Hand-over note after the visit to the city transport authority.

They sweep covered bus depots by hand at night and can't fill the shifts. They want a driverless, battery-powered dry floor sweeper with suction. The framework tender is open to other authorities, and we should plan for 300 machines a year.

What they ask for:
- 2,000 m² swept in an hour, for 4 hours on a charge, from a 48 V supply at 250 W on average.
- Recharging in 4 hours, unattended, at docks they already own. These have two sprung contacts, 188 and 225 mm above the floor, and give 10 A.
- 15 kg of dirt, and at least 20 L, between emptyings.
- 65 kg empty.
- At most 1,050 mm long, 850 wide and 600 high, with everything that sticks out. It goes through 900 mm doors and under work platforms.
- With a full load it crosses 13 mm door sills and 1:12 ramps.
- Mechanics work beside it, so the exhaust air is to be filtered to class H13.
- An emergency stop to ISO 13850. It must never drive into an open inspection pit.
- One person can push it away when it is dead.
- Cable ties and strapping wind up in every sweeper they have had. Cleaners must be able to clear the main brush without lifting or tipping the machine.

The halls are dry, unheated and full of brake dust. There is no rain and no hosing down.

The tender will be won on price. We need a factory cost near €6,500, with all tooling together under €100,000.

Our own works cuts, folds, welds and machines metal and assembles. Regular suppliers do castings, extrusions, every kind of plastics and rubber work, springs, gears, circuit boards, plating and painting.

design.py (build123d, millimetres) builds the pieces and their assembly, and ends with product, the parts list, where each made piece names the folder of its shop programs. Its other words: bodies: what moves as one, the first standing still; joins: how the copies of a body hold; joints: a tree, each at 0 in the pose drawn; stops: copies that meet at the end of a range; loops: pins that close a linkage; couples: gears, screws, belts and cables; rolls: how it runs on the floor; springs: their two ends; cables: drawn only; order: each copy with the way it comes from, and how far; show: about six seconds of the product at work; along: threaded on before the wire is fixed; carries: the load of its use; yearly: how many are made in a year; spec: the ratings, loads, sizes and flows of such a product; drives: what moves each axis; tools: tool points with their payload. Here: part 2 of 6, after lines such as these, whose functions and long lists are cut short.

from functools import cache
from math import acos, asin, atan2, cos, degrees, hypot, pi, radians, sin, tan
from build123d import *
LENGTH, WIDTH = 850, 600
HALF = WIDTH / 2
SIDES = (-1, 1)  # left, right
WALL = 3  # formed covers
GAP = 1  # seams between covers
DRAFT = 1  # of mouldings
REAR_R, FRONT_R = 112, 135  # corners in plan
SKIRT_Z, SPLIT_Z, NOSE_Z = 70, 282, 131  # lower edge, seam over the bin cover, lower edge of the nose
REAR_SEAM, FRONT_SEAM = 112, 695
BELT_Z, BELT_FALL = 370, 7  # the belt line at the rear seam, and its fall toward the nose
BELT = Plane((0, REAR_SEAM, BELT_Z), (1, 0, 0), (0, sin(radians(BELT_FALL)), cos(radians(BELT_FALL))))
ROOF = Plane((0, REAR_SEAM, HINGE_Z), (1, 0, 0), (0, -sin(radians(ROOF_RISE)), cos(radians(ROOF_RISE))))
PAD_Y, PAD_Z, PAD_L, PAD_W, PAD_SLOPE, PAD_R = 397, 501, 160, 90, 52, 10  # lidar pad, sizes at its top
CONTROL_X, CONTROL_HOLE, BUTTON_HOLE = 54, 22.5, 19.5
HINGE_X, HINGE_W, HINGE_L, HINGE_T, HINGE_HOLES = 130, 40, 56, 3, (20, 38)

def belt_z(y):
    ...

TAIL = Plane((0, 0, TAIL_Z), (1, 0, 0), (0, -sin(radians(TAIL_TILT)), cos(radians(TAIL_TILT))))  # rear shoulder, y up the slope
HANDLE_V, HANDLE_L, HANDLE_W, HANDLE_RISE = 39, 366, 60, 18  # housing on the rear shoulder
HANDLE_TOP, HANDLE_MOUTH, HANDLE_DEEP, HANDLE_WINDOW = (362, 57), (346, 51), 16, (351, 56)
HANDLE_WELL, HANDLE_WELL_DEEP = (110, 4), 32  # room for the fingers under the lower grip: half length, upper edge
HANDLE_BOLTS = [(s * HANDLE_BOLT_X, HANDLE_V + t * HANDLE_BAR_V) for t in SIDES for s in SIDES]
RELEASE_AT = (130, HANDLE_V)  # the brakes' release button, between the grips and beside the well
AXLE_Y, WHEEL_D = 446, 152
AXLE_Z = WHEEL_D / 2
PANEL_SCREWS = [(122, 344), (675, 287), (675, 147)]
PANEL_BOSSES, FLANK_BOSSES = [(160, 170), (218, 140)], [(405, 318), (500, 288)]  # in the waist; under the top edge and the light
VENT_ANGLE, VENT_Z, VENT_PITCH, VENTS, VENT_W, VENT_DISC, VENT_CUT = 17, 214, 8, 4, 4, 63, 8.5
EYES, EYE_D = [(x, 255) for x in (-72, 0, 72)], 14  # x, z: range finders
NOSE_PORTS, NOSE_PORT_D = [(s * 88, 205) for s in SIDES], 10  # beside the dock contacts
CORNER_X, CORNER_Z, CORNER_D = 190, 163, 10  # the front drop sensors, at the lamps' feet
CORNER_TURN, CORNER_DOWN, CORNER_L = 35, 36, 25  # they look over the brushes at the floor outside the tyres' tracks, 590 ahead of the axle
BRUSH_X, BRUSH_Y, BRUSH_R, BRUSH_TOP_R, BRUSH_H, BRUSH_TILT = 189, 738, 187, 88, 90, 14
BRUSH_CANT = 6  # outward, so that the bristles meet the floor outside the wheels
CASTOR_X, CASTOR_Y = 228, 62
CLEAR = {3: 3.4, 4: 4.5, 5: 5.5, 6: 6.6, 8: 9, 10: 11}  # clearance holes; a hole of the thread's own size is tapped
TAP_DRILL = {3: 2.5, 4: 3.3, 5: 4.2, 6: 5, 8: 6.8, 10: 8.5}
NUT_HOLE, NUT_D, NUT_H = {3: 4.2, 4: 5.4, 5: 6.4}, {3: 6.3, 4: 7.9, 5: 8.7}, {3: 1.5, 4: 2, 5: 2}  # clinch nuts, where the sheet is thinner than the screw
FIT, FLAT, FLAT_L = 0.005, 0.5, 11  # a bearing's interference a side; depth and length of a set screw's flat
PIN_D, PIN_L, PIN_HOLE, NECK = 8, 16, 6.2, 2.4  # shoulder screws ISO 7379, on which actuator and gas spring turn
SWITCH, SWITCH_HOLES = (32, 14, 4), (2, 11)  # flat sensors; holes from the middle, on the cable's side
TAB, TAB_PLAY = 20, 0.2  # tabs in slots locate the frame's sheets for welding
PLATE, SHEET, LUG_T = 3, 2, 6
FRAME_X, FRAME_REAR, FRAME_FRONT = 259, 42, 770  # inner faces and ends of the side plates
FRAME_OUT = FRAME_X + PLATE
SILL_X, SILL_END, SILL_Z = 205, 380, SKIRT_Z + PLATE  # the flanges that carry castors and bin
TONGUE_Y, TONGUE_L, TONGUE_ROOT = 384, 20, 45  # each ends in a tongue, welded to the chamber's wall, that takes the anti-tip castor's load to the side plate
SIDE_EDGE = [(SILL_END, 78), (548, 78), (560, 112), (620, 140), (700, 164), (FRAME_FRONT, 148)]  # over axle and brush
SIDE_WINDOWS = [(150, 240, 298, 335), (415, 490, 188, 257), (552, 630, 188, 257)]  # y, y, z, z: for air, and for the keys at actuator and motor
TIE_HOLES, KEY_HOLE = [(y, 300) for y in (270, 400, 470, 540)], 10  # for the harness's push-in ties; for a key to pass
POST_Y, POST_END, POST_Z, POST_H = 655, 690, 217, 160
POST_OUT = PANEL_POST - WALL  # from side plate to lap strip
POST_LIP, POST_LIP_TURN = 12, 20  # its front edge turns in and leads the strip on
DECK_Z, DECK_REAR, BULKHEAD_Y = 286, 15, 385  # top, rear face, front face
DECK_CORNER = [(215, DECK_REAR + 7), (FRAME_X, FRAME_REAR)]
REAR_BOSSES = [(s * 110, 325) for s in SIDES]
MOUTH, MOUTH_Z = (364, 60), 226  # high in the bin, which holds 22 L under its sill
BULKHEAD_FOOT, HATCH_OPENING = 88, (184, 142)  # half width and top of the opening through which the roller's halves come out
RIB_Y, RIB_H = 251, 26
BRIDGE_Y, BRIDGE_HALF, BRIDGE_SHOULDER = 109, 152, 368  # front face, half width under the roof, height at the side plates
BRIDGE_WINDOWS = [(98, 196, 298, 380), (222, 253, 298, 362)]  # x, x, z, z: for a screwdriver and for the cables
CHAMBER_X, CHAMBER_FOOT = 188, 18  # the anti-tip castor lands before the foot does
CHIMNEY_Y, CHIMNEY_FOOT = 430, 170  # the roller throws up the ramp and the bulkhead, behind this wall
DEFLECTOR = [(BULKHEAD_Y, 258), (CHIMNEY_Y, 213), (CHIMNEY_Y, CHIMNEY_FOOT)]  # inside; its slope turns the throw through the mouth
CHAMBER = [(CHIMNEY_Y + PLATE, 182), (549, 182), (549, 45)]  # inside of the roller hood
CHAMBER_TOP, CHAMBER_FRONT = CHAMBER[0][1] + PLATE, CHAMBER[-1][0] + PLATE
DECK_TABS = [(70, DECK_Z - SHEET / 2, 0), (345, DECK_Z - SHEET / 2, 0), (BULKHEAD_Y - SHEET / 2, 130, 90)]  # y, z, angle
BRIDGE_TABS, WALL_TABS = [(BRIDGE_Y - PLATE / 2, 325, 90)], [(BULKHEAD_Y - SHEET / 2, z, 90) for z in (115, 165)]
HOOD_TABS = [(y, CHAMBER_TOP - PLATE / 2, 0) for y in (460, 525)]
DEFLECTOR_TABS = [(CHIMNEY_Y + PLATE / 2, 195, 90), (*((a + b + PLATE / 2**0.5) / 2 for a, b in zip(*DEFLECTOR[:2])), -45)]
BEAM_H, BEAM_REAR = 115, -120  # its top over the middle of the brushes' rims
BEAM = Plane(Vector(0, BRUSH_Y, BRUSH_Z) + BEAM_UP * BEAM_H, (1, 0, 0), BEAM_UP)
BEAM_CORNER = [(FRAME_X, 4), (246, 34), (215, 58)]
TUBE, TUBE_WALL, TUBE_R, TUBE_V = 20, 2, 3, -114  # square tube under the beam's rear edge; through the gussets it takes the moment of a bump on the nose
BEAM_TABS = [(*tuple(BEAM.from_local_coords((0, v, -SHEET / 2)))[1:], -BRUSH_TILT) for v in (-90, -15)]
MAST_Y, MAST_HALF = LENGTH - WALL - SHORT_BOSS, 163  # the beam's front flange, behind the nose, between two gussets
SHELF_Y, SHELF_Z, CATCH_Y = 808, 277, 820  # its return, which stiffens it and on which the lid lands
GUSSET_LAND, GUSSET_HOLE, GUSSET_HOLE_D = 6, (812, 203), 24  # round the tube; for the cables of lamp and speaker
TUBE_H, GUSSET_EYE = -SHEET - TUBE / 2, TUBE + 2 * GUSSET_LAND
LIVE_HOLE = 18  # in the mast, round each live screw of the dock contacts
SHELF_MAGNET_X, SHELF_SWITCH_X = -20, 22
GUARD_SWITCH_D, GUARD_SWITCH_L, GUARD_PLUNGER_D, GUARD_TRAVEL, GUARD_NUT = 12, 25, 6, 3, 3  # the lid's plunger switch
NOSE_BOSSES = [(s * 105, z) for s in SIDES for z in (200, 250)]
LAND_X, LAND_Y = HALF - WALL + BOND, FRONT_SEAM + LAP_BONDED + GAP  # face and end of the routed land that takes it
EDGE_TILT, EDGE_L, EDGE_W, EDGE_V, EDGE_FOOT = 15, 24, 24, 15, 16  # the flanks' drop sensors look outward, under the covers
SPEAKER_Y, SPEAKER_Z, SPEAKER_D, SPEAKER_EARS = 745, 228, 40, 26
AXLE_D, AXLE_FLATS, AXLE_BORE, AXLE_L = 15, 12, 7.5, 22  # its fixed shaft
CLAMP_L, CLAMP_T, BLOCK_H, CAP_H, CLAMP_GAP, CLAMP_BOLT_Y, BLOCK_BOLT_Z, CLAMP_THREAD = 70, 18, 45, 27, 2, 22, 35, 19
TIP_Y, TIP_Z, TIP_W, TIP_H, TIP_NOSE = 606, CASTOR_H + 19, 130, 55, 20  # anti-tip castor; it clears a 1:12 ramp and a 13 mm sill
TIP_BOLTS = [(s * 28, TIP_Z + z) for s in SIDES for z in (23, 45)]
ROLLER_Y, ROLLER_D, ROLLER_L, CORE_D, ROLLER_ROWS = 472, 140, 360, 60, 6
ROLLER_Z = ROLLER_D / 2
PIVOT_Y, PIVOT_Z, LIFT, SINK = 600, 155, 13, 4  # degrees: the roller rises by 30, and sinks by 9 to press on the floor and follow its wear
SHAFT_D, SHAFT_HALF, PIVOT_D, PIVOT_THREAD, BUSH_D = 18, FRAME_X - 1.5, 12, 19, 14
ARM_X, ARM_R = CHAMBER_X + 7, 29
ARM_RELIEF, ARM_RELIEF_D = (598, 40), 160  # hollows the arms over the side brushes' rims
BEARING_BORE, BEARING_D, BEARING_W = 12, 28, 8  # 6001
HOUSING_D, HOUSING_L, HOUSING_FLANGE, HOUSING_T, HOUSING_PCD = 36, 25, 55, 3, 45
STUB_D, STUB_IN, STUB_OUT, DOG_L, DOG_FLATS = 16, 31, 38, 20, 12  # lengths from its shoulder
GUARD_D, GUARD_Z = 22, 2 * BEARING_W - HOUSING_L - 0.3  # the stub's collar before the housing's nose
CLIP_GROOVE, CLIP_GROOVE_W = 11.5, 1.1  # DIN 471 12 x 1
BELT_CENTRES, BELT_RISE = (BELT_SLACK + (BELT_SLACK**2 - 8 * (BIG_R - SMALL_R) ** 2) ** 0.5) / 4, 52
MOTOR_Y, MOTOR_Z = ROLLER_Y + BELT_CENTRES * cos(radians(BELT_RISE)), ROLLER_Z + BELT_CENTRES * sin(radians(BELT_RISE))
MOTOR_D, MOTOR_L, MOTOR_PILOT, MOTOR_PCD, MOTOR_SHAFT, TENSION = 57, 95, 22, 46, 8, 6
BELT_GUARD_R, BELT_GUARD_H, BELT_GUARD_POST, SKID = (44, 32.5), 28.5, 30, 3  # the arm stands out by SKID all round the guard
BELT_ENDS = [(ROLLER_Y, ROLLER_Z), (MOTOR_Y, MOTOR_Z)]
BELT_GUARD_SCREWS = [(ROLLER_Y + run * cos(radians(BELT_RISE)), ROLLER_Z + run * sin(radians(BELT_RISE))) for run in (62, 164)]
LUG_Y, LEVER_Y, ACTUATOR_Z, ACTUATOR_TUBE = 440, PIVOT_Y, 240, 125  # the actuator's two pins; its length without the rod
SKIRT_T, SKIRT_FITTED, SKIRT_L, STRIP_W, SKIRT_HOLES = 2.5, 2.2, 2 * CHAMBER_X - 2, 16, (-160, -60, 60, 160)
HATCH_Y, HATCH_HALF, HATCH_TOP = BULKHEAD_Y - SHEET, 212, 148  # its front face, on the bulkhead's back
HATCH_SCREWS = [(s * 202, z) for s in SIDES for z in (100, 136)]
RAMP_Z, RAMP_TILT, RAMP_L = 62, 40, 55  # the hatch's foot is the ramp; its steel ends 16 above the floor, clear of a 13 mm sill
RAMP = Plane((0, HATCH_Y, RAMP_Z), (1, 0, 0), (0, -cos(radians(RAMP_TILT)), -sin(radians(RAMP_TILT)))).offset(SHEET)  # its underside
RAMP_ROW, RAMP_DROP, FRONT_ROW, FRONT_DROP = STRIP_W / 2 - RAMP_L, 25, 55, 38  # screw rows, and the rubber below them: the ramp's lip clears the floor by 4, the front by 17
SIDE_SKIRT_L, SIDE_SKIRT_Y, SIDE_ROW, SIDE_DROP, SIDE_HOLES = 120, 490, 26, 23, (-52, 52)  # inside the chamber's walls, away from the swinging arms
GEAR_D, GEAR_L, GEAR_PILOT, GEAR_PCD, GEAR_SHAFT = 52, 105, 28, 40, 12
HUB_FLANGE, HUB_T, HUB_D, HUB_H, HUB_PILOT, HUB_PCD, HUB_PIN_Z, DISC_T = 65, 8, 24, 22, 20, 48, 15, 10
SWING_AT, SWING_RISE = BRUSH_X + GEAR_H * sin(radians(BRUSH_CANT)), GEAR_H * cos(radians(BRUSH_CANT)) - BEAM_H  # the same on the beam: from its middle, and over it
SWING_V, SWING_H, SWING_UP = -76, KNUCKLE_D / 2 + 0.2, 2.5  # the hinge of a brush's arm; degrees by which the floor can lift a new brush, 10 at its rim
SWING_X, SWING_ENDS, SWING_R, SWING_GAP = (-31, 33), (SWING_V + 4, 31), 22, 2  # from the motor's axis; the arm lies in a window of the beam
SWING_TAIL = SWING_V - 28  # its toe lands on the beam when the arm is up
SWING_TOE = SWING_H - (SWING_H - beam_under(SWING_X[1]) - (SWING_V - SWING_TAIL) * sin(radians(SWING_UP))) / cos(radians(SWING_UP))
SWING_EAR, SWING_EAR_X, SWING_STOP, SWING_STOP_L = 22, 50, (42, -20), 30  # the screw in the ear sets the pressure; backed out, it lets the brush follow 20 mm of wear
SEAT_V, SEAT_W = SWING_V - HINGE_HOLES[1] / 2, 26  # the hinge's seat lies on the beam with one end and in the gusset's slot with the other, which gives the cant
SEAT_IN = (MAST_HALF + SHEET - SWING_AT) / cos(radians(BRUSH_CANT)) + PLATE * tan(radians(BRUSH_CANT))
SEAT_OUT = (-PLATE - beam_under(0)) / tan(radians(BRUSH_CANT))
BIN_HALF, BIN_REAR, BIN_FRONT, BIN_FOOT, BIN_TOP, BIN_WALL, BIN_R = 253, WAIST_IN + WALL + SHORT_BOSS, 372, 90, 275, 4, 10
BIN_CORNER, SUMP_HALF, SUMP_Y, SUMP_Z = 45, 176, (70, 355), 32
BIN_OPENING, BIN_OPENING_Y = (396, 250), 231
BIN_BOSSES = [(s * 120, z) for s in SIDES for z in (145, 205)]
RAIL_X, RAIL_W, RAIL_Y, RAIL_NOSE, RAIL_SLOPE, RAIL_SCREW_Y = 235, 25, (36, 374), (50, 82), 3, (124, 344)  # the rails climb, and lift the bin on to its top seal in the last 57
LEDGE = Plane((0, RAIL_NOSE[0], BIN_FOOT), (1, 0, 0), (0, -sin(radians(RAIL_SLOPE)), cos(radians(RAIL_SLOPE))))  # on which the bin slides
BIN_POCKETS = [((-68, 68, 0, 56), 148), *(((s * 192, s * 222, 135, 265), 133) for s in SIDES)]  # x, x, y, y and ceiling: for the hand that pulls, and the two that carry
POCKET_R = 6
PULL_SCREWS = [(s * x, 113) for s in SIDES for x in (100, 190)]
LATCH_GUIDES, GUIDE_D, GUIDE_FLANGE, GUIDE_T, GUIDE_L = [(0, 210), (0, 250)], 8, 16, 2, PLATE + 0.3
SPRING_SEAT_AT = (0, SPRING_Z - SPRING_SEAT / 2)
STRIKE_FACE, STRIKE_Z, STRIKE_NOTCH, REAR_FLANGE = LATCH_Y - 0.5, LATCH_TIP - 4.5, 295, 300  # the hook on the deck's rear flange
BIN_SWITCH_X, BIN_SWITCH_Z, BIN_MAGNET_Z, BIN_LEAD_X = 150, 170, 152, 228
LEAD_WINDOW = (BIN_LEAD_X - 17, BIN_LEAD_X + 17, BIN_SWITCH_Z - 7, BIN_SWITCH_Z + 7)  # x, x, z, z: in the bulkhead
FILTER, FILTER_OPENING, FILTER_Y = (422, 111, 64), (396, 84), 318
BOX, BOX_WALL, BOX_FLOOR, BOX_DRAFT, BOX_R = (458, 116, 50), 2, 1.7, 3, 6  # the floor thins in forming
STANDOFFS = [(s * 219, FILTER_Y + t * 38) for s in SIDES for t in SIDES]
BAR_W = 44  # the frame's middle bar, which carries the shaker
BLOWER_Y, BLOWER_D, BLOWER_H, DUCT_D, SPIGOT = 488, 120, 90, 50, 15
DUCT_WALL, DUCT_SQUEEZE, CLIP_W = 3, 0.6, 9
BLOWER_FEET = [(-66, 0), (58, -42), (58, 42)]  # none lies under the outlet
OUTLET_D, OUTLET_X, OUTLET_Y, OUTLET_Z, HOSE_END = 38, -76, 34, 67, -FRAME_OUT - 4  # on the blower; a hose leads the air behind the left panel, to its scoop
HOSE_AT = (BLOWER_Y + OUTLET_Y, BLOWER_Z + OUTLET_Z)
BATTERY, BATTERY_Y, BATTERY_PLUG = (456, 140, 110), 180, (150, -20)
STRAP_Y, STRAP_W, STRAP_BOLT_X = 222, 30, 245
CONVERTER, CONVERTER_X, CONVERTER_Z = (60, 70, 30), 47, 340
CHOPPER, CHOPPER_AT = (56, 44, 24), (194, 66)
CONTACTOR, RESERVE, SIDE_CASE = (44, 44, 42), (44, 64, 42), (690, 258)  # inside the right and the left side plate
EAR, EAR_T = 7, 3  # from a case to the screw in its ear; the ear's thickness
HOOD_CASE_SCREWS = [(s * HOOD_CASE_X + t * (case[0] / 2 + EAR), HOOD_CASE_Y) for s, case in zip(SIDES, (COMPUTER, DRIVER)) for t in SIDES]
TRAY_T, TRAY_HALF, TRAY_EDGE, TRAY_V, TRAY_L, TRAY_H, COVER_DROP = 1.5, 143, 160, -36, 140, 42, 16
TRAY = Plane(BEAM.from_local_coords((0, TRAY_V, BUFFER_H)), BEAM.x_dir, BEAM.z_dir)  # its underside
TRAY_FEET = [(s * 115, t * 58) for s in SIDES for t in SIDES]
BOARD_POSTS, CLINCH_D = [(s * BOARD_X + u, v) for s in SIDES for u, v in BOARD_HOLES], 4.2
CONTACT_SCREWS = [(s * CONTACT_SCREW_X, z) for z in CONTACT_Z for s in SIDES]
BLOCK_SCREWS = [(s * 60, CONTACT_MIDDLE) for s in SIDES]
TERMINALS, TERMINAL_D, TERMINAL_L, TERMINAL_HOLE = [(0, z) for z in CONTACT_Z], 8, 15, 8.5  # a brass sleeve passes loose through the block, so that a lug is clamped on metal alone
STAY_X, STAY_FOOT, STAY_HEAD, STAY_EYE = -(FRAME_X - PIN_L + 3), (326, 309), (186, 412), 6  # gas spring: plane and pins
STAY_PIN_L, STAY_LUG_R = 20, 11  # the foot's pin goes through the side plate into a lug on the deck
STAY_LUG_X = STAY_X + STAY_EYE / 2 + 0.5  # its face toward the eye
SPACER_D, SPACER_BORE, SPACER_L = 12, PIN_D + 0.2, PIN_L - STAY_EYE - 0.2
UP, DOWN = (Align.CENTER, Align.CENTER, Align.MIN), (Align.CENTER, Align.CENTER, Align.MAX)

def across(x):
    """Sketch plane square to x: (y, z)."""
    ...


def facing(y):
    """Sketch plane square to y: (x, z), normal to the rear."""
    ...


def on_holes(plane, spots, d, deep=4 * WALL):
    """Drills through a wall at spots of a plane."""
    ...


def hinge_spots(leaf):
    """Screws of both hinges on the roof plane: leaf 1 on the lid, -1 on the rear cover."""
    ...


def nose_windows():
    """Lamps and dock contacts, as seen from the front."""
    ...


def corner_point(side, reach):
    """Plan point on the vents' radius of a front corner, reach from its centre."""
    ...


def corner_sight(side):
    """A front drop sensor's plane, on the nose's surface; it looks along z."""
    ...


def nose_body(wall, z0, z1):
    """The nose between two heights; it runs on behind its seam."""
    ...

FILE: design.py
def make_nose():
    with BuildPart() as nose:
        add(nose_body(0, NOSE_Z, BELT_Z))
        add(nose_body(WALL, NOSE_Z, BELT_Z), mode=Mode.SUBTRACT)
        split(bisect_by=facing(FRONT_SEAM + GAP / 2), keep=Keep.BOTTOM)
        split(bisect_by=BELT, keep=Keep.BOTTOM)
        with BuildSketch(facing(LENGTH)):
            add(nose_windows())
            with Locations(*EYES):
                Circle(EYE_D / 2)
            with Locations(*NOSE_PORTS):
                Circle(NOSE_PORT_D / 2)
        extrude(amount=20, mode=Mode.SUBTRACT)
        with Locations(*[(*corner_point(s, FRONT_R + VENT_DISC / 2 - VENT_CUT), VENT_Z + i * VENT_PITCH) for s in SIDES for i in range(VENTS)]):
            Cylinder(VENT_DISC / 2, VENT_W, align=UP, mode=Mode.SUBTRACT)
        for s in SIDES:
            on_holes(corner_sight(s), [(0, 0)], CORNER_D, CORNER_L)
            block(s * (LAND_X - WALL), s * LAND_X, FRONT_SEAM, LAND_Y, NOSE_Z, BELT_Z, Mode.SUBTRACT)
    return nose.part


# ======================================================================== Features that many pieces share
def block(x0, x1, y0, y1, z0, z1, mode=Mode.ADD):
    with Locations((min(x0, x1), min(y0, y1), min(z0, z1))):
        Box(abs(x1 - x0), abs(y1 - y0), abs(z1 - z0), align=Align.MIN, mode=mode)


def window(u0, u1, v0, v1, r=6, mode=Mode.SUBTRACT):
    with Locations(((u0 + u1) / 2, (v0 + v1) / 2)):
        RectangleRounded(abs(u1 - u0), abs(v1 - v0), r, mode=mode)


def circles(spots, d, mode=Mode.SUBTRACT):
    with Locations(*spots):
        Circle(d / 2, mode=mode)


def tab_outlines(tabs, t, play=TAB_PLAY, mode=Mode.SUBTRACT):
    """Slots for the tabs (u, v, angle) of a sheet t thick; without play, the tabs themselves."""
    for u, v, angle in tabs:
        with Locations((u, v)):
            Rectangle(TAB + play, t + play, rotation=angle, mode=mode)


def side_tabs(tabs, t, half, through):
    """Tabs on both edges of a sheet that lies along x."""
    with BuildSketch() as section:
        tab_outlines(tabs, t, 0, Mode.ADD)
    with BuildPart() as pair:
        for x in (-half - through, half):
            extrude(across(x) * section.sketch, amount=through, dir=(1, 0, 0))
    return pair.part


def ring_of(count, pcd, start=0):
    return [(pcd / 2 * cos(radians(start + 360 * i / count)), pcd / 2 * sin(radians(start + 360 * i / count))) for i in range(count)]


def shifted(spots, u, v):
    return [(a + u, b + v) for a, b in spots]


def both_sides(half):
    """A symmetric outline from its right half."""
    return [*half, *((-u, v) for u, v in reversed(half))]


def ears(case, u=0, v=0):
    """The two screws beside a bought case."""
    return [(u + s * (case[0] / 2 + EAR), v) for s in SIDES]


def rounded(*lobes):
    """The outline that wraps circles (u, v, radius), given counter-clockwise."""
    tangents = []
    for (u0, v0, r0), (u1, v1, r1) in zip(lobes, lobes[1:] + lobes[:1]):
        out = atan2(v1 - v0, u1 - u0) - acos((r0 - r1) / hypot(u1 - u0, v1 - v0))
        tangents.append([(u + r * cos(out), v + r * sin(out)) for u, v, r in ((u0, v0, r0), (u1, v1, r1))])
    with BuildSketch() as outline:
        with BuildLine():
            for (start, end), (following, _) in zip(tangents, tangents[1:] + tangents[:1]):
                TangentArc(end, following, tangent=Line(start, end) % 1)
        make_face()
    return outline.sketch


def folded(points, t):
    """Section of a sheet that lies to the left of points, with inner radii of one thickness."""
    front = [Vector(*p) for p in points]
    ways = [(b - a).normalized() for a, b in zip(front, front[1:])]
    left = [Vector(-way.Y, way.X) for way in ways]
    back = [p + (a + b) * t / (1 + a.dot(b)) for p, a, b in zip(front, left[:1] + left, left + left[-1:])]
    with BuildSketch() as section:
        Polygon(*front, *reversed(back), align=None)
        for i in range(1, len(front) - 1):
            outer, inner = (front[i], back[i]) if ways[i - 1].cross(ways[i]).Z > 0 else (back[i], front[i])
            fillet(section.vertices().sort_by_distance(outer)[0], 2 * t)
            fillet(section.vertices().sort_by_distance(inner)[0], t)
    return section.sketch


def yz(plane, v, h=0):
    """(y, z) of a point on a plane that lies along x."""
    point = plane.from_local_coords((0, v, h))
    return point.Y, point.Z


def crossing(a, b):
    """(y, z) where two such planes meet."""
    (_, ay, az), (_, by, bz), da, db = a.z_dir, b.z_dir, a.z_dir.dot(a.origin), b.z_dir.dot(b.origin)
    return (da * bz - db * az) / (ay * bz - az * by), (ay * db - by * da) / (ay * bz - az * by)


def blind_thread(plane, spots, d, deep):
    """Tapped holes that go into a face, with the core drilled deeper."""
    with Locations(*[plane * Pos(*spot) for spot in spots]):
        Cylinder(d / 2, deep, align=DOWN, mode=Mode.SUBTRACT)
        Cylinder(TAP_DRILL[d] / 2, deep + 2 * (d - TAP_DRILL[d]), align=DOWN, mode=Mode.SUBTRACT)


def turned(*profile):
    """A piece of revolution about z from (radius, z) points."""
    with BuildPart() as piece:
        with BuildSketch(Plane.XZ):
            Polygon(*profile, align=None)
        revolve(axis=Axis.Z)
    return piece.part


# ======================================================================== Frame
@cache
def make_right_side_plate():
    with BuildPart() as plate:
        with BuildSketch(facing(FRAME_REAR)):
            add(folded([(SILL_X, SKIRT_Z), (FRAME_OUT, SKIRT_Z), (FRAME_OUT, PAD_Z)], PLATE))
        extrude(amount=FRAME_REAR - FRAME_FRONT)
        with BuildSketch(across(0)):
            top = [(y, belt_z(y) - 2) for y in (FRAME_FRONT, FRAME_REAR)]
            Polygon((FRAME_REAR, SKIRT_Z), (SILL_END, SKIRT_Z), *SIDE_EDGE, *top, align=None)
            for opening in SIDE_WINDOWS:
                window(*opening, r=12)
            window(AXLE_Y - AXLE_D / 2 - 1, AXLE_Y + AXLE_D / 2 + 1, SKIRT_Z, AXLE_Z + AXLE_D / 2 + 1, r=3)
            circles([(AXLE_Y + s * CLAMP_BOLT_Y, AXLE_Z + BLOCK_BOLT_Z) for s in SIDES], CLEAR[8])
            circles([(PIVOT_Y, PIVOT_Z)], BUSH_D)
            circles(PANEL_SCREWS[:1], NUT_HOLE[4])
            circles(TIE_HOLES, CLEAR[5])
            circles(BELT_GUARD_SCREWS[:1], KEY_HOLE)
            circles(PANEL_BOSSES + FLANK_BOSSES, CLEAR[4])
            circles([STAY_FOOT], SPACER_BORE)
            circles([HOSE_AT], OUTLET_D + 2 * DUCT_WALL)
            circles([(SIDE_CASE[0], z) for z, _ in ears(CONTACTOR, SIDE_CASE[1])], 4)
            tab_outlines(DECK_TABS + BEAM_TABS, SHEET)
            tab_outlines(BRIDGE_TABS, PLATE)
            circles([(SPEAKER_Y, SPEAKER_Z + s * SPEAKER_EARS) for s in SIDES], 3)
        extrude(amount=HALF, mode=Mode.INTERSECT)
        with BuildSketch(Plane.XY.offset(SKIRT_Z)):
            tip = CHAMBER_X + SHEET + TAB_PLAY
            Polygon((SILL_X, TONGUE_Y - (SILL_X - tip)), (SILL_X + TONGUE_ROOT, SILL_END), (tip, TONGUE_Y + TONGUE_L), (tip, TONGUE_Y), align=None)
        extrude(amount=PLATE)
        on_holes(Plane.XY.offset(SKIRT_Z), [(CASTOR_X, CASTOR_Y)], CLEAR[10])
        on_holes(Plane.XY.offset(SKIRT_Z), [(RAIL_X, y) for y in RAIL_SCREW_Y], CLEAR[4])
    return plate.part


def make_left_side_plate():
    with BuildPart() as plate:
        add(make_right_side_plate())
        mirror(about=Plane.YZ, mode=Mode.REPLACE)
    return plate.part


def filter_windows():
    """The air's way through deck, box, seals and frame, on both sides of the middle bar."""
    with BuildSketch() as windows:
        for s in SIDES:
            window(s * BAR_W / 2, s * FILTER_OPENING[0] / 2, -FILTER_OPENING[1] / 2, FILTER_OPENING[1] / 2, mode=Mode.ADD)
    return windows.sketch


def make_deck():
    """Deck and bulkhead in one, with two tabs for the rear cover."""
    (tab_x, tab_z), tab, (hatch_half, hatch_top) = REAR_BOSSES[1], 15, HATCH_OPENING
    with BuildPart() as deck:
        with BuildSketch(Plane.YZ):
            add(folded([(BULKHEAD_Y, BULKHEAD_FOOT), (BULKHEAD_Y, DECK_Z), (DECK_REAR + SHEET, DECK_Z), (DECK_REAR + SHEET, tab_z + tab)], SHEET))
        extrude(amount=FRAME_X, both=True)
        with BuildSketch():
            Polygon(*both_sides([(tab_x + tab, 0), (tab_x + tab, DECK_CORNER[0][1]), *DECK_CORNER, (FRAME_X, LENGTH)]), align=None)
            with Locations((0, FILTER_Y)):
                add(filter_windows(), mode=Mode.SUBTRACT)
        extrude(amount=PAD_Z, mode=Mode.INTERSECT)
        add(side_tabs(DECK_TABS, SHEET, FRAME_X, PLATE))
        for half, z in ((tab_x - tab, REAR_FLANGE), ((LUG_T + TAB_PLAY) / 2, STRIKE_NOTCH)):
            block(-half, half, 0, DECK_REAR + 2 * SHEET, z, PAD_Z, Mode.SUBTRACT)
        on_holes(facing(DECK_REAR), REAR_BOSSES, CLEAR[4])
        with BuildSketch(facing(BULKHEAD_Y)):
            with Locations((0, MOUTH_Z)):
                add(bin_mouth())
            window(*LEAD_WINDOW, mode=Mode.ADD)
            window(-hatch_half, hatch_half, 0, hatch_top, r=3, mode=Mode.ADD)
            circles(HATCH_SCREWS, NUT_HOLE[5], Mode.ADD)
            circles([(BIN_SWITCH_X + u, BIN_SWITCH_Z) for u in SWITCH_HOLES], NUT_HOLE[3], Mode.ADD)
            tab_outlines([(s * (CHAMBER_X + SHEET / 2), z, angle) for s in SIDES for _, z, angle in WALL_TABS], SHEET, mode=Mode.ADD)
            tab_outlines([(ARM_X + PLATE / 2, ACTUATOR_Z, 90)], PLATE, mode=Mode.ADD)
        extrude(amount=SHEET, mode=Mode.SUBTRACT)
        with BuildSketch(Plane.XY.offset(DECK_Z)):
            tab_outlines([(STAY_LUG_X + LUG_T / 2, STAY_FOOT[0], 90)], LUG_T, mode=Mode.ADD)
        extrude(amount=-SHEET, mode=Mode.SUBTRACT)
        on_holes(Plane.XY.offset(DECK_Z), [*STANDOFFS, *ears(CHOPPER, *CHOPPER_AT)], NUT_HOLE[4])
        on_holes(Plane.XY.offset(DECK_Z), [(s * STRAP_BOLT_X, STRAP_Y) for s in SIDES], NUT_HOLE[5])
    return deck.part


def make_roller_hatch():
    """The chamber's rear wall and ramp. With the bin out, four thumb screws free it, and the roller is cleared or changed from behind."""
    with BuildPart() as hatch:
        with BuildSketch(Plane.YZ):
            add(folded([yz(RAMP, -RAMP_L, -SHEET), (HATCH_Y, RAMP_Z), (HATCH_Y, HATCH_TOP)], SHEET))
        extrude(amount=HATCH_HALF, both=True)
        with BuildSketch(Plane.XZ):
            window(-HATCH_HALF, HATCH_HALF, BULKHEAD_FOOT, HATCH_TOP, mode=Mode.ADD)
            Rectangle(SKIRT_L, 2 * BULKHEAD_FOOT)
            circles(HATCH_SCREWS, CLEAR[5])
        extrude(amount=-LENGTH, mode=Mode.INTERSECT)
        on_holes(RAMP, [(x, RAMP_ROW) for x in SKIRT_HOLES], NUT_HOLE[4])
    return hatch.part


def make_deck_rib():
    """Stiffens the deck and stops the battery."""
    with BuildPart() as rib:
        with BuildSketch():
            Polygon(*both_sides([(FRAME_X, 0), (FRAME_X, RIB_H / 2), (BATTERY[0] / 2, RIB_H / 2), (BATTERY[0] / 2 - RIB_H / 2, RIB_H)]), align=None)
        extrude(amount=PLATE)
    return rib.part


def make_bridge():
    """Carries hinges, handle and converters."""
    under_roof, under_handle = ROOF.offset(-WALL), TAIL.offset(-HANDLE_DEEP - WALL)
    knee = crossing(under_roof, facing(BRIDGE_Y))
    with BuildPart() as bridge:
        with BuildSketch(Plane.YZ):
            add(folded([(BRIDGE_Y, DECK_Z), knee, crossing(under_roof, under_handle), yz(under_handle, HANDLE_V - HANDLE_MOUTH[1] / 2 - PLATE)], PLATE))
        extrude(amount=FRAME_X, both=True)
        with BuildSketch(Plane.XZ):
            Polygon(*both_sides([(FRAME_X, DECK_Z), (FRAME_X, BRIDGE_SHOULDER), (BRIDGE_HALF, knee[1] - 16), (BRIDGE_HALF, PAD_Z)]), align=None)
            for s in SIDES:
                for x0, x1, z0, z1 in BRIDGE_WINDOWS:
                    window(s * x0, s * x1, z0, z1)
        extrude(amount=-BRIDGE_Y, mode=Mode.INTERSECT)
        add(side_tabs(BRIDGE_TABS, PLATE, FRAME_X, PLATE))
        for s in SIDES:
            block(s * BRIDGE_HALF, s * HALF, 0, BRIDGE_Y - PLATE, BRIDGE_SHOULDER, PAD_Z, Mode.SUBTRACT)
            on_holes(facing(BRIDGE_Y), ears(CONVERTER, s * CONVERTER_X, CONVERTER_Z), 3)
        on_holes(under_roof, hinge_spots(-1), NUT_HOLE[4], 2 * PLATE + 1)
        with BuildSketch(under_handle):
            window(-HANDLE_WELL[0] - 2 * WALL, HANDLE_WELL[0] + 2 * WALL, 0, HANDLE_V + HANDLE_WELL[1] + 2 * WALL, mode=Mode.ADD)
            circles(HANDLE_BOLTS, CLEAR[5], Mode.ADD)
            circles([RELEASE_AT], BUTTON_HOLE, Mode.ADD)
        extrude(amount=-PLATE, mode=Mode.SUBTRACT)
    return bridge.part


def make_roller_hood():
    with BuildPart() as hood:
        with BuildSketch(Plane.YZ):
            add(folded(CHAMBER, PLATE))
        extrude(amount=CHAMBER_X, both=True)
        add(side_tabs(HOOD_TABS, PLATE, CHAMBER_X, SHEET))
        on_holes(Plane.XY.offset(CHAMBER_TOP), [*shifted(BLOWER_FEET, 0, BLOWER_Y), *HOOD_CASE_SCREWS], NUT_HOLE[4])
        on_holes(facing(CHAMBER_FRONT), [(x, FRONT_ROW) for x in SKIRT_HOLES], 4)
        on_holes(facing(CHAMBER_FRONT), TIP_BOLTS, NUT_HOLE[5])
    return hood.part


def lifted(y, z, angle):
    """Where a point of the swing frame goes when the roller is raised by angle."""
    way = Vector(y - PIVOT_Y, z - PIVOT_Z).rotate(Axis.Z, -angle)
    return PIVOT_Y + way.X, PIVOT_Z + way.Y


def make_chamber_wall():
    """Its slot lets the roller's bearing rise and sink, and drop out."""
    land, r = PLATE + 7, HOUSING_D / 2 + 2.5
    (_, peak), (_, knee), _ = DEFLECTOR
    front, top, up, down = CHAMBER_FRONT + 1, CHAMBER[0][1] + land, lifted(ROLLER_Y, ROLLER_Z, LIFT), lifted(ROLLER_Y, ROLLER_Z, -SINK)
    with BuildPart() as wall:
        with BuildSketch():
            Polygon((HATCH_Y, CHAMBER_FOOT), (front, CHAMBER_FOOT), (front, top), (CHIMNEY_Y + land, top), (CHIMNEY_Y + land, knee + land / 2), (BULKHEAD_Y, peak + 1.5 * land),
                    (BULKHEAD_Y, BULKHEAD_FOOT - TAB_PLAY), (HATCH_Y, BULKHEAD_FOOT - TAB_PLAY), align=None)
            tab_outlines(WALL_TABS, SHEET, 0, Mode.ADD)
            tab_outlines(HOOD_TABS + DEFLECTOR_TABS, PLATE)
            add(rounded((*down, r), (*up, r)), mode=Mode.SUBTRACT)
            add(rounded((*down, r), (ROLLER_Y, ROLLER_Z, r), (ROLLER_Y, 0, r), (down[0], 0, r)), mode=Mode.SUBTRACT)
            circles([(SIDE_SKIRT_Y + u, SIDE_ROW) for u in SIDE_HOLES], CLEAR[4])
        extrude(amount=SHEET)
    return wall.part


def make_deflector():
    """The chimney's front wall and roof."""
    with BuildPart() as deflector:
        with BuildSketch(Plane.YZ):
            add(folded(DEFLECTOR, PLATE))
        extrude(amount=CHAMBER_X, both=True)
        add(side_tabs(DEFLECTOR_TABS, PLATE, CHAMBER_X, SHEET))
    return deflector.part


def make_lug():
    """The actuator's fixed end."""
    r = 12
    with BuildPart() as lug:
        with BuildSketch():
            add(rounded((0, 0, r), (BULKHEAD_Y - LUG_Y - 20, 0, 3 * r)))
            split(bisect_by=across(BULKHEAD_Y - LUG_Y), keep=Keep.TOP)
            tab_outlines([(BULKHEAD_Y - LUG_Y - SHEET / 2, 0, 90)], SHEET, 0, Mode.ADD)
            Circle(PIN_HOLE / 2, mode=Mode.SUBTRACT)
        extrude(amount=PLATE)
    return lug.part


def make_stay_lug():
    """Takes the thread of the gas spring's pin."""
    deck = DECK_Z - STAY_FOOT[1]
    with BuildPart() as lug:
        with BuildSketch():
            add(rounded((0, 0, STAY_LUG_R), (0, 2 * deck, 2 * STAY_LUG_R)))
            split(bisect_by=facing(deck), keep=Keep.BOTTOM)
            tab_outlines([(0, deck - SHEET / 2, 0)], SHEET, 0, Mode.ADD)
            circles([(0, 0)], 6)
        extrude(amount=LUG_T)
    return lug.part


def make_strike():
    """The hook that holds the bin; its slope presses the latch down as the bin goes in."""
    back = WALL + 2
    with BuildPart() as strike:
        with BuildSketch():
            Polygon((DECK_REAR + SHEET, REAR_FLANGE), (back + 4, REAR_FLANGE), (back, REAR_FLANGE - 4), (back, STRIKE_Z + 6), (STRIKE_FACE - 0.5, STRIKE_Z), (STRIKE_FACE, STRIKE_Z),
                    (STRIKE_FACE, DECK_Z), (DECK_REAR, DECK_Z + SHEET), (DECK_REAR, STRIKE_NOTCH), (DECK_REAR + SHEET, STRIKE_NOTCH), align=None)
        extrude(amount=LUG_T)
    return strike.part


def swing_spots(leaf):
    """Screws of a brush arm's hinge on the arm's plane: leaf 1 on the arm, -1 on its seat."""
    return [(t * HINGE_HOLES[0] / 2, SWING_V + leaf * HINGE_HOLES[1] / 2) for t in SIDES]


def swing_outline(outer, grow=0):
    """The right brush arm's flat, or the window round it."""
    with BuildSketch() as outline:
        with Locations((SWING_X[0] - grow, SWING_ENDS[0] - grow)):
            Rectangle(outer - SWING_X[0] + 2 * grow, SWING_ENDS[1] - SWING_ENDS[0] + 2 * grow, align=Align.MIN)
        fillet(outline.vertices().group_by(Axis.Y)[-1], SWING_R + grow)
    return outline.sketch

def make_brush_beam():
    """Carries the brush arms and the electronics; its mast holds the nose, and the lid lands on its shelf."""
    under = BEAM.offset(-SHEET)
    over_tray = crossing(Plane(TRAY.from_local_coords((0, TRAY_FEET[1][1])), BEAM.x_dir, BEAM.y_dir), Plane.XY.offset(SHELF_Z - SHEET / 2))[0]
    with BuildPart() as beam:
        with BuildSketch(Plane.YZ):
            add(folded([yz(under, BEAM_REAR), crossing(under, facing(MAST_Y)), (MAST_Y, SHELF_Z), (SHELF_Y, SHELF_Z)], SHEET))
        extrude(amount=FRAME_X, both=True)
        with BuildSketch(BEAM.offset(-20)):
            Polygon(*both_sides([(FRAME_X, BEAM_REAR), *BEAM_CORNER, (MAST_HALF, BEAM_CORNER[-1][1]), (MAST_HALF, -BEAM_REAR)]), align=None)
        extrude(amount=200, mode=Mode.INTERSECT)
        for s in SIDES:
            block(s * MAST_HALF, s * HALF, SHELF_Y - 10, LENGTH, NOSE_Z + 50, PAD_Z, Mode.SUBTRACT)
        add(side_tabs(BEAM_TABS, SHEET, FRAME_X, PLATE))
        with BuildSketch(BEAM):
            with Locations((SWING_AT, 0)):
                add(swing_outline(SWING_X[1], SWING_GAP))
            circles(shifted(swing_spots(-1), SWING_AT, 0), CLEAR[6], Mode.ADD)
            with Locations((MAST_HALF + SHEET / 2, TUBE_V)):
                Rectangle(SHEET + TAB_PLAY, GUSSET_EYE + TAB_PLAY)
            mirror(about=Plane.YZ)
        extrude(amount=-SHEET, mode=Mode.SUBTRACT)
        on_holes(BEAM, shifted(TRAY_FEET, 0, TRAY_V), NUT_HOLE[4])
        on_holes(Plane.XY.offset(SHELF_Z), [(SHELF_SWITCH_X, CATCH_Y)], GUARD_SWITCH_D + 0.3)
        on_holes(Plane.XY.offset(SHELF_Z), [(x, over_tray) for x, _ in TRAY_FEET[::2]], KEY_HOLE)
        with BuildSketch(facing(MAST_Y)):
            circles(CONTACT_SCREWS + TERMINALS, LIVE_HOLE, Mode.ADD)
            circles([*NOSE_BOSSES, *BLOCK_SCREWS], CLEAR[4], Mode.ADD)
            circles(EYES, EYE_D + 3, Mode.ADD)
        extrude(amount=SHEET, mode=Mode.SUBTRACT)
    return beam.part


def make_cross_tube():
    with BuildPart() as tube:
        with BuildSketch():
            RectangleRounded(TUBE, TUBE, TUBE_R)
            RectangleRounded(TUBE - 2 * TUBE_WALL, TUBE - 2 * TUBE_WALL, TUBE_R - TUBE_WALL, mode=Mode.SUBTRACT)
        extrude(amount=FRAME_X, both=True)
    return tube.part


def make_gusset():
    """Stands on the beam at an end of the mast; its eye reaches through the beam and round the cross tube."""
    rear, front, low = TUBE_V - GUSSET_EYE / 2, TUBE_V + GUSSET_EYE / 2, TUBE_H - GUSSET_EYE / 2
    eye = [(rear, GUSSET_LAND), (rear, low + GUSSET_LAND), (rear + GUSSET_LAND, low), (front - GUSSET_LAND, low), (front, low + GUSSET_LAND), (front, 0)]
    seat = SWING_RISE + (SWING_AT - MAST_HALF - SHEET / 2) * tan(radians(BRUSH_CANT)) - PLATE / 2 / cos(radians(BRUSH_CANT))
    with BuildPart() as gusset:
        with BuildSketch():
            Polygon(*[yz(BEAM, *corner) for corner in eye], crossing(BEAM, facing(MAST_Y)), (MAST_Y, SHELF_Z), (SHELF_Y, SHELF_Z), align=None)
            with Locations(yz(BEAM, TUBE_V, TUBE_H)):
                RectangleRounded(TUBE + TAB_PLAY, TUBE + TAB_PLAY, TUBE_R - 1, rotation=-BRUSH_TILT, mode=Mode.SUBTRACT)
            tab_outlines([(*yz(BEAM, SEAT_V, seat), -BRUSH_TILT)], PLATE + SHEET * tan(radians(BRUSH_CANT)))
            circles([GUSSET_HOLE], GUSSET_HOLE_D)
        extrude(amount=SHEET)
    return gusset.part


def make_hinge_seat():
    """Drawn on the brush arm's plane, about its own screws."""
    with BuildPart() as seat:
        with BuildSketch():
            Polygon((SEAT_OUT, SEAT_W / 2), (SEAT_IN, SEAT_W / 2), (SEAT_IN, -SEAT_W / 2), (SEAT_OUT, -SEAT_W / 2), align=None)
            tab_outlines([(SEAT_IN - SHEET / 2, 0, 90)], SHEET, 0, Mode.ADD)
            circles(shifted(swing_spots(-1), 0, -SEAT_V), 4)
        extrude(amount=-PLATE)
    return seat.part


EDGE = Plane((0, 0, 0), (0, -1, 0), (sin(radians(EDGE_TILT)), 0, -cos(radians(EDGE_TILT)))).offset(PLATE)  # under an edge bracket's leg, y inward


def make_edge_bracket():
    """Welded outside a side plate, on which its foot lies at x = 0."""
    pitch = SWITCH_HOLES[1] - SWITCH_HOLES[0]
    with BuildPart() as bracket:
        with BuildSketch(Plane.XZ):
            add(folded([(EDGE_L * cos(radians(EDGE_TILT)), EDGE_L * sin(radians(EDGE_TILT))), (0, 0), (0, -EDGE_FOOT)], PLATE))
        extrude(amount=EDGE_W / 2, both=True)
        on_holes(EDGE, [(s * pitch / 2, -EDGE_V) for s in SIDES], 3)
    return bracket.part


def make_panel_post():
    flange, turn = POST_END - POST_Y, radians(POST_LIP_TURN)
    with BuildPart() as post:
        with BuildSketch():
            add(folded([(0, 0), (POST_OUT, 0), (POST_OUT, flange), (POST_OUT - POST_LIP * sin(turn), flange + POST_LIP * cos(turn))], SHEET))
        extrude(amount=POST_H / 2, both=True)
        on_holes(across(POST_OUT), shifted(PANEL_SCREWS[1:], -POST_Y, -POST_Z), NUT_HOLE[4])
    return post.part


# ======================================================================== Wheels
def clamp_half(height):
    """Block or cap, with the seat for the motor shaft's flat; the gap between them stays open."""
    with BuildSketch() as outline:
        with Locations((0, CLAMP_GAP / 2 + height / 2)):
            Rectangle(CLAMP_L, height)
        chamfer(outline.vertices().group_by(Axis.Y)[-1], 3)
        RectangleRounded(AXLE_D + 0.2, AXLE_FLATS, 3, mode=Mode.SUBTRACT)
    return outline.sketch


def make_wheel_block():
    with BuildPart() as piece:
        with BuildSketch():
            add(clamp_half(BLOCK_H))
            circles([(s * CLAMP_BOLT_Y, BLOCK_BOLT_Z) for s in SIDES], 8)
        extrude(amount=CLAMP_T)
        blind_thread(facing(CLAMP_GAP / 2), [(s * CLAMP_BOLT_Y, CLAMP_T / 2) for s in SIDES], 8, CLAMP_THREAD)
    return piece.part


def make_wheel_cap():
    with BuildPart() as piece:
        with BuildSketch():
            add(clamp_half(CAP_H))
        extrude(amount=CLAMP_T)
        on_holes(Plane.XZ, [(s * CLAMP_BOLT_Y, CLAMP_T / 2) for s in SIDES], CLEAR[8], 3 * CAP_H)
    return piece.part


def make_tip_bracket():
    with BuildPart() as bracket:
        with BuildSketch(Plane.YZ):
            add(folded([(CHAMBER_FRONT, TIP_Z + TIP_H), (CHAMBER_FRONT, TIP_Z), (TIP_Y + TIP_NOSE, TIP_Z)], PLATE))
        extrude(amount=TIP_W / 2, both=True)
        with BuildSketch():
            Polygon(*both_sides([(TIP_W / 2, CHAMBER_FRONT), (TIP_W / 2, CHAMBER_FRONT + TIP_NOSE), (TIP_NOSE, TIP_Y + TIP_NOSE)]), align=None)
        extrude(amount=TIP_Z + TIP_H, mode=Mode.INTERSECT)
        on_holes(facing(CHAMBER_FRONT), TIP_BOLTS, CLEAR[5])
        on_holes(Plane.XY.offset(TIP_Z), [(0, TIP_Y)], CLEAR[10])
    return bracket.part


# ======================================================================== Swing frame and skirts
def arm_holes():
    circles([(ROLLER_Y, ROLLER_Z)], HOUSING_D + 0.3)
    circles(shifted(ring_of(3, HOUSING_PCD, 90), ROLLER_Y, ROLLER_Z), 3)
    circles([(PIVOT_Y, PIVOT_Z)], SHAFT_D + 0.2)


def make_motor_arm():
    """The left arm, which is the belt guard's back and its skid; slots along the belt let the motor tension it."""
    with BuildPart() as arm:
        with BuildSketch():
            add(rounded((ROLLER_Y, ROLLER_Z, ARM_R), (PIVOT_Y, PIVOT_Z, SHAFT_D), (MOTOR_Y, MOTOR_Z, ARM_R)))
            circles([ARM_RELIEF], ARM_RELIEF_D)
            add(rounded(*[(*end, r + SKID) for end, r in zip(BELT_ENDS, BELT_GUARD_R)]))
            arm_holes()
            circles(BELT_GUARD_SCREWS, CLINCH_D)
            for spots, d in (([(0, 0)], MOTOR_PILOT + 0.3), (ring_of(4, MOTOR_PCD, BELT_RISE), CLEAR[4])):
                with Locations(*shifted(spots, MOTOR_Y, MOTOR_Z)):
                    SlotCenterToCenter(TENSION, d, rotation=BELT_RISE, mode=Mode.SUBTRACT)
        extrude(amount=PLATE)
    return arm.part


def make_lever_arm():
    """The right arm, which the actuator pushes."""
    with BuildPart() as arm:
        with BuildSketch():
            add(rounded((ROLLER_Y, ROLLER_Z, ARM_R), (PIVOT_Y, PIVOT_Z, SHAFT_D + 2)))
            add(rounded((PIVOT_Y, PIVOT_Z, SHAFT_D + 2), (LEVER_Y, ACTUATOR_Z, 12)))
            circles([ARM_RELIEF], ARM_RELIEF_D)
            arm_holes()
            circles([(LEVER_Y, ACTUATOR_Z)], PIN_HOLE)
        extrude(amount=PLATE)
    return arm.part


def belt_guard_body(wall=0):
    """The belt guard's outside; it runs on above its rim."""
    with BuildPart() as body:
        with BuildSketch(Plane.XY.offset(wall)):
            add(rounded(*[(*end, r - wall) for end, r in zip(BELT_ENDS, BELT_GUARD_R)]))
        extrude(amount=BELT_GUARD_H + 5, taper=-BOX_DRAFT)
        fillet(body.edges().group_by(Axis.Z)[0], BOX_R - wall)
    return body.part


def make_belt_guard():
    """Shuts belt and pulleys in against the arm."""
    with BuildPart() as guard:
        add(belt_guard_body())
        add(belt_guard_body(BOX_WALL), mode=Mode.SUBTRACT)
        split(bisect_by=Plane.XY.offset(BELT_GUARD_H), keep=Keep.BOTTOM)
        on_holes(Plane.XY, BELT_GUARD_SCREWS, CLEAR[3])
    return guard.part


def make_cross_shaft():
    with BuildPart() as shaft:
        Cylinder(SHAFT_D / 2, 2 * SHAFT_HALF)
        for s in SIDES:
            blind_thread(Plane((0, 0, s * SHAFT_HALF), z_dir=(0, 0, s)), [(0, 0)], 10, PIVOT_THREAD)
    return shaft.part


# Profiles of the turned pieces, (radius, z): outside, then bore.
HOUSING_OUTSIDE = [(HOUSING_D / 2 - 0.6, -HOUSING_L), (HOUSING_D / 2, 0.6 - HOUSING_L), (HOUSING_D / 2, -HOUSING_T), (HOUSING_FLANGE / 2, -HOUSING_T), (HOUSING_FLANGE / 2, 0)]
HOUSING_BORE = [(BEARING_D / 2 + 0.5, 0), (BEARING_D / 2 - FIT, -0.5), (BEARING_D / 2 - FIT, -2 * BEARING_W), (12, -2 * BEARING_W), (12, -2 * BEARING_W - 2),
                (STUB_D / 2 + 0.5, -2 * BEARING_W - 2), (STUB_D / 2 + 0.5, -HOUSING_L)]
STUB_NECK = [(BEARING_BORE / 2 - 0.6, STUB_OUT), (BEARING_BORE / 2 - 0.02, STUB_OUT - 0.6), (BEARING_BORE / 2 - 0.02, 2 * BEARING_W + CLIP_GROOVE_W),
             (CLIP_GROOVE / 2, 2 * BEARING_W + CLIP_GROOVE_W), (CLIP_GROOVE / 2, 2 * BEARING_W), (BEARING_BORE / 2 + FIT, 2 * BEARING_W), (BEARING_BORE / 2 + FIT, 0), (STUB_D / 2, 0),
             (STUB_D / 2, GUARD_Z), (GUARD_D / 2, GUARD_Z)]
STUB_DOG = [(STUB_D / 2 - 1, -STUB_IN), (STUB_D / 2, 1 - STUB_IN), (STUB_D / 2, DOG_L - STUB_IN), (GUARD_D / 2, DOG_L - STUB_IN)]
HUB_TOP = [(HUB_D / 2 - 0.5, HUB_H), (HUB_D / 2, HUB_H - 0.5), (HUB_D / 2, HUB_T), (HUB_FLANGE / 2, HUB_T)]
HUB_FOOT = [(HUB_PILOT / 2 - 0.7, -4), (HUB_PILOT / 2 - 0.1, -3.4), (HUB_PILOT / 2 - 0.1, 0), (HUB_FLANGE / 2, 0)]


def make_bearing_housing():
    """For two 6001 bearings; its nose reaches into the roller's core and keeps threads out."""
    with BuildPart() as housing:
        add(turned(*HOUSING_OUTSIDE, *HOUSING_BORE))
        on_holes(Plane.XY, ring_of(3, HOUSING_PCD, 90), CLEAR[3], 2 * HOUSING_T + 1)
    return housing.part


def make_stub():
    """Two flats drive the roller's core; one takes the pulley's set screw."""
    with BuildPart() as stub:
        add(turned((0, STUB_OUT), *STUB_NECK, *reversed(STUB_DOG), (0, -STUB_IN)))
        for s in SIDES:
            block(-STUB_D, STUB_D, s * DOG_FLATS / 2, s * STUB_D, -STUB_IN, DOG_L - STUB_IN, Mode.SUBTRACT)
        block(-STUB_D, STUB_D, FLAT - BEARING_BORE / 2, -STUB_D, STUB_OUT - FLAT_L, STUB_OUT, Mode.SUBTRACT)
    return stub.part


def skirt(length, drop, holes, slits=1):
    with BuildPart() as rubber:
        with BuildSketch():
            window(-length / 2, length / 2, -drop, STRIP_W / 2, r=1, mode=Mode.ADD)
            circles([(u, 0) for u in holes], CLEAR[4])
            for i in range(1, slits):
                with Locations((length * (i / slits - 0.5), -drop)):
                    SlotOverall(1.4 * drop, 3, rotation=90, mode=Mode.SUBTRACT)
        extrude(amount=SKIRT_T)
    return rubber.part


def make_front_skirt():
    """Caps and chips pass in under it; it is slit for what is larger."""
    return skirt(SKIRT_L, FRONT_DROP, SKIRT_HOLES, slits=8)


def make_ramp_skirt():
    """The ramp's lip. It is no longer than its clamp is high, so it folds back over a sill and springs forward again without touching the floor."""
    return skirt(SKIRT_L, RAMP_DROP, SKIRT_HOLES)


def make_side_skirt():
    return skirt(SIDE_SKIRT_L, SIDE_DROP, SIDE_HOLES)


def strip(length, holes, d, t):
    with BuildPart() as steel:
        with BuildSketch():
            RectangleRounded(length, STRIP_W, 2)
            circles([(u, 0) for u in holes], d)
        extrude(amount=t)
    return steel.part


def make_long_strip():
    return strip(SKIRT_L, SKIRT_HOLES, CLEAR[4], SHEET)


def make_short_strip():
    """Tapped: its screws come from outside the chamber."""
    return strip(SIDE_SKIRT_L, SIDE_HOLES, 4, PLATE)


@cache
def make_right_brush_arm():
    """Drawn about the motor's axis. Its web runs back past the hinge as a tail, and carries an ear for the stop screw."""
    (inner, outer), (rear, front), (_, stop_v), ear = SWING_X, SWING_ENDS, SWING_STOP, 12
    with BuildPart() as arm:
        with BuildSketch(facing(front)):
            add(folded([(inner, -PLATE), (outer, -PLATE), (outer, SWING_EAR - PLATE), (SWING_EAR_X, SWING_EAR - PLATE)], PLATE))
        extrude(amount=front - SWING_TAIL)
        with BuildSketch(Plane.YZ):
            Polygon((rear, -PLATE), (front, -PLATE), (front, SWING_EAR), (stop_v - ear, SWING_EAR), (stop_v - ear, SWING_EAR - 2 * PLATE), (SWING_TAIL, SWING_EAR - 2 * PLATE),
                    (SWING_TAIL, PLATE), (rear, PLATE), align=None)
        extrude(amount=HALF, both=True, mode=Mode.INTERSECT)
        with BuildSketch():
            add(swing_outline(outer - 2 * PLATE))
            with Locations((inner, SWING_TAIL)):
                Rectangle(HALF, stop_v + ear - SWING_TAIL, align=Align.MIN)
        extrude(amount=SWING_EAR, both=True, mode=Mode.INTERSECT)
        with BuildSketch(across(outer)):
            Polygon((SWING_TAIL, SWING_TOE), (SWING_TAIL + ear, PLATE), (SWING_TAIL, PLATE), align=None)
        extrude(amount=-PLATE)
        on_holes(Plane.XY, [(0, 0)], GEAR_PILOT + 0.3)
        on_holes(Plane.XY, ring_of(4, GEAR_PCD, 45), CLEAR[5])
        on_holes(Plane.XY, swing_spots(1), 4)
        on_holes(Plane.XY.offset(SWING_EAR), [SWING_STOP], 5)
    return arm.part


def make_left_brush_arm():
    with BuildPart() as arm:
        add(make_right_brush_arm())
        mirror(about=Plane.YZ, mode=Mode.REPLACE)
    return arm.part


def make_brush_hub():
    with BuildPart() as hub:
        add(turned((GEAR_SHAFT / 2, HUB_H - 0.5), (GEAR_SHAFT / 2 + 0.5, HUB_H), *HUB_TOP, *reversed(HUB_FOOT), (GEAR_SHAFT / 2, HUB_FOOT[0][1])))
        on_holes(Plane.XY, ring_of(3, HUB_PCD, 90), 5, 3 * HUB_T)
        on_holes(Plane.YZ, [(0, HUB_PIN_Z)], 4, 2 * HUB_D)
    return hub.part


# ======================================================================== Bin
def bin_pocket(outline, ceiling, wall):
    """A hand's room in the bin's underside, grown by wall."""
    with BuildPart() as pocket:
        with BuildSketch(Plane.XY.offset(ceiling + wall)):
            window(*outline, r=BIN_R, mode=Mode.ADD)
            if wall:
                offset(amount=wall)
        extrude(amount=ceiling + wall - SKIRT_Z, dir=(0, 0, -1), taper=-DRAFT)
        fillet(pocket.edges().group_by(Axis.Z)[-1], BIN_R / 2 + wall)
    return pocket.part


@cache
def bin_body(wall=0):
    """Box and sump, wall inside their surface."""
    with BuildPart() as body:
        with BuildSketch(Plane.XY.offset(SKIRT_Z)) as outline:
            with Locations((0, BIN_REAR + wall)):
                Rectangle(2 * (BIN_HALF - wall), BIN_FRONT - BIN_REAR - 2 * wall, align=(Align.CENTER, Align.MIN))
            fillet(outline.vertices().group_by(Axis.Y)[0], BIN_CORNER - wall)
            fillet(outline.vertices().group_by(Axis.Y)[-1], 2 * BIN_R - wall)
        extrude(amount=BIN_TOP - SKIRT_Z - wall)
        split(bisect_by=LEDGE.offset(wall), keep=Keep.TOP)
        fillet(body.faces().filter_by(LEDGE).edges() + body.edges().group_by(Axis.Z)[-1], BIN_R - wall)
        with BuildSketch(Plane.XY.offset(SUMP_Z + wall)):
            window(wall - SUMP_HALF, SUMP_HALF - wall, SUMP_Y[0] + wall, SUMP_Y[1] - wall, r=2 * BIN_R - wall, mode=Mode.ADD)
        extrude(amount=BIN_TOP / 2)
        fillet(body.edges().group_by(Axis.Z)[0], BIN_R - wall)
        fillet(body.faces().filter_by(LEDGE)[0].inner_wires()[0].edges(), BIN_R / 2 + wall)
        add([bin_pocket(*pocket, wall) for pocket in BIN_POCKETS], mode=Mode.SUBTRACT)
        fillet(body.edges(Select.NEW), POCKET_R - wall)
    return body.part


def bin_opening():
    with BuildSketch() as outline:
        RectangleRounded(*BIN_OPENING, 8)
    return outline.sketch


def bin_mouth():
    with BuildSketch() as outline:
        RectangleRounded(*MOUTH, 8)
    return outline.sketch


def make_bin():
    with BuildPart() as tub:
        add(bin_body())
        add(bin_body(BIN_WALL), mode=Mode.SUBTRACT)
        with BuildSketch(Plane((0, BIN_OPENING_Y, BIN_TOP))):
            add(bin_opening())
        with BuildSketch(Plane((0, BIN_FRONT, MOUTH_Z), (1, 0, 0), (0, 1, 0))):
            add(bin_mouth())
        extrude(amount=-2 * BIN_WALL, mode=Mode.SUBTRACT)
        on_holes(facing(BIN_REAR), [*BIN_BOSSES, *PULL_SCREWS, *LATCH_GUIDES, SPRING_SEAT_AT], CLEAR[4])
        on_holes(facing(BIN_FRONT), [(BIN_SWITCH_X + u, BIN_MAGNET_Z) for u in SWITCH_HOLES], CLEAR[3])
    return tub.part
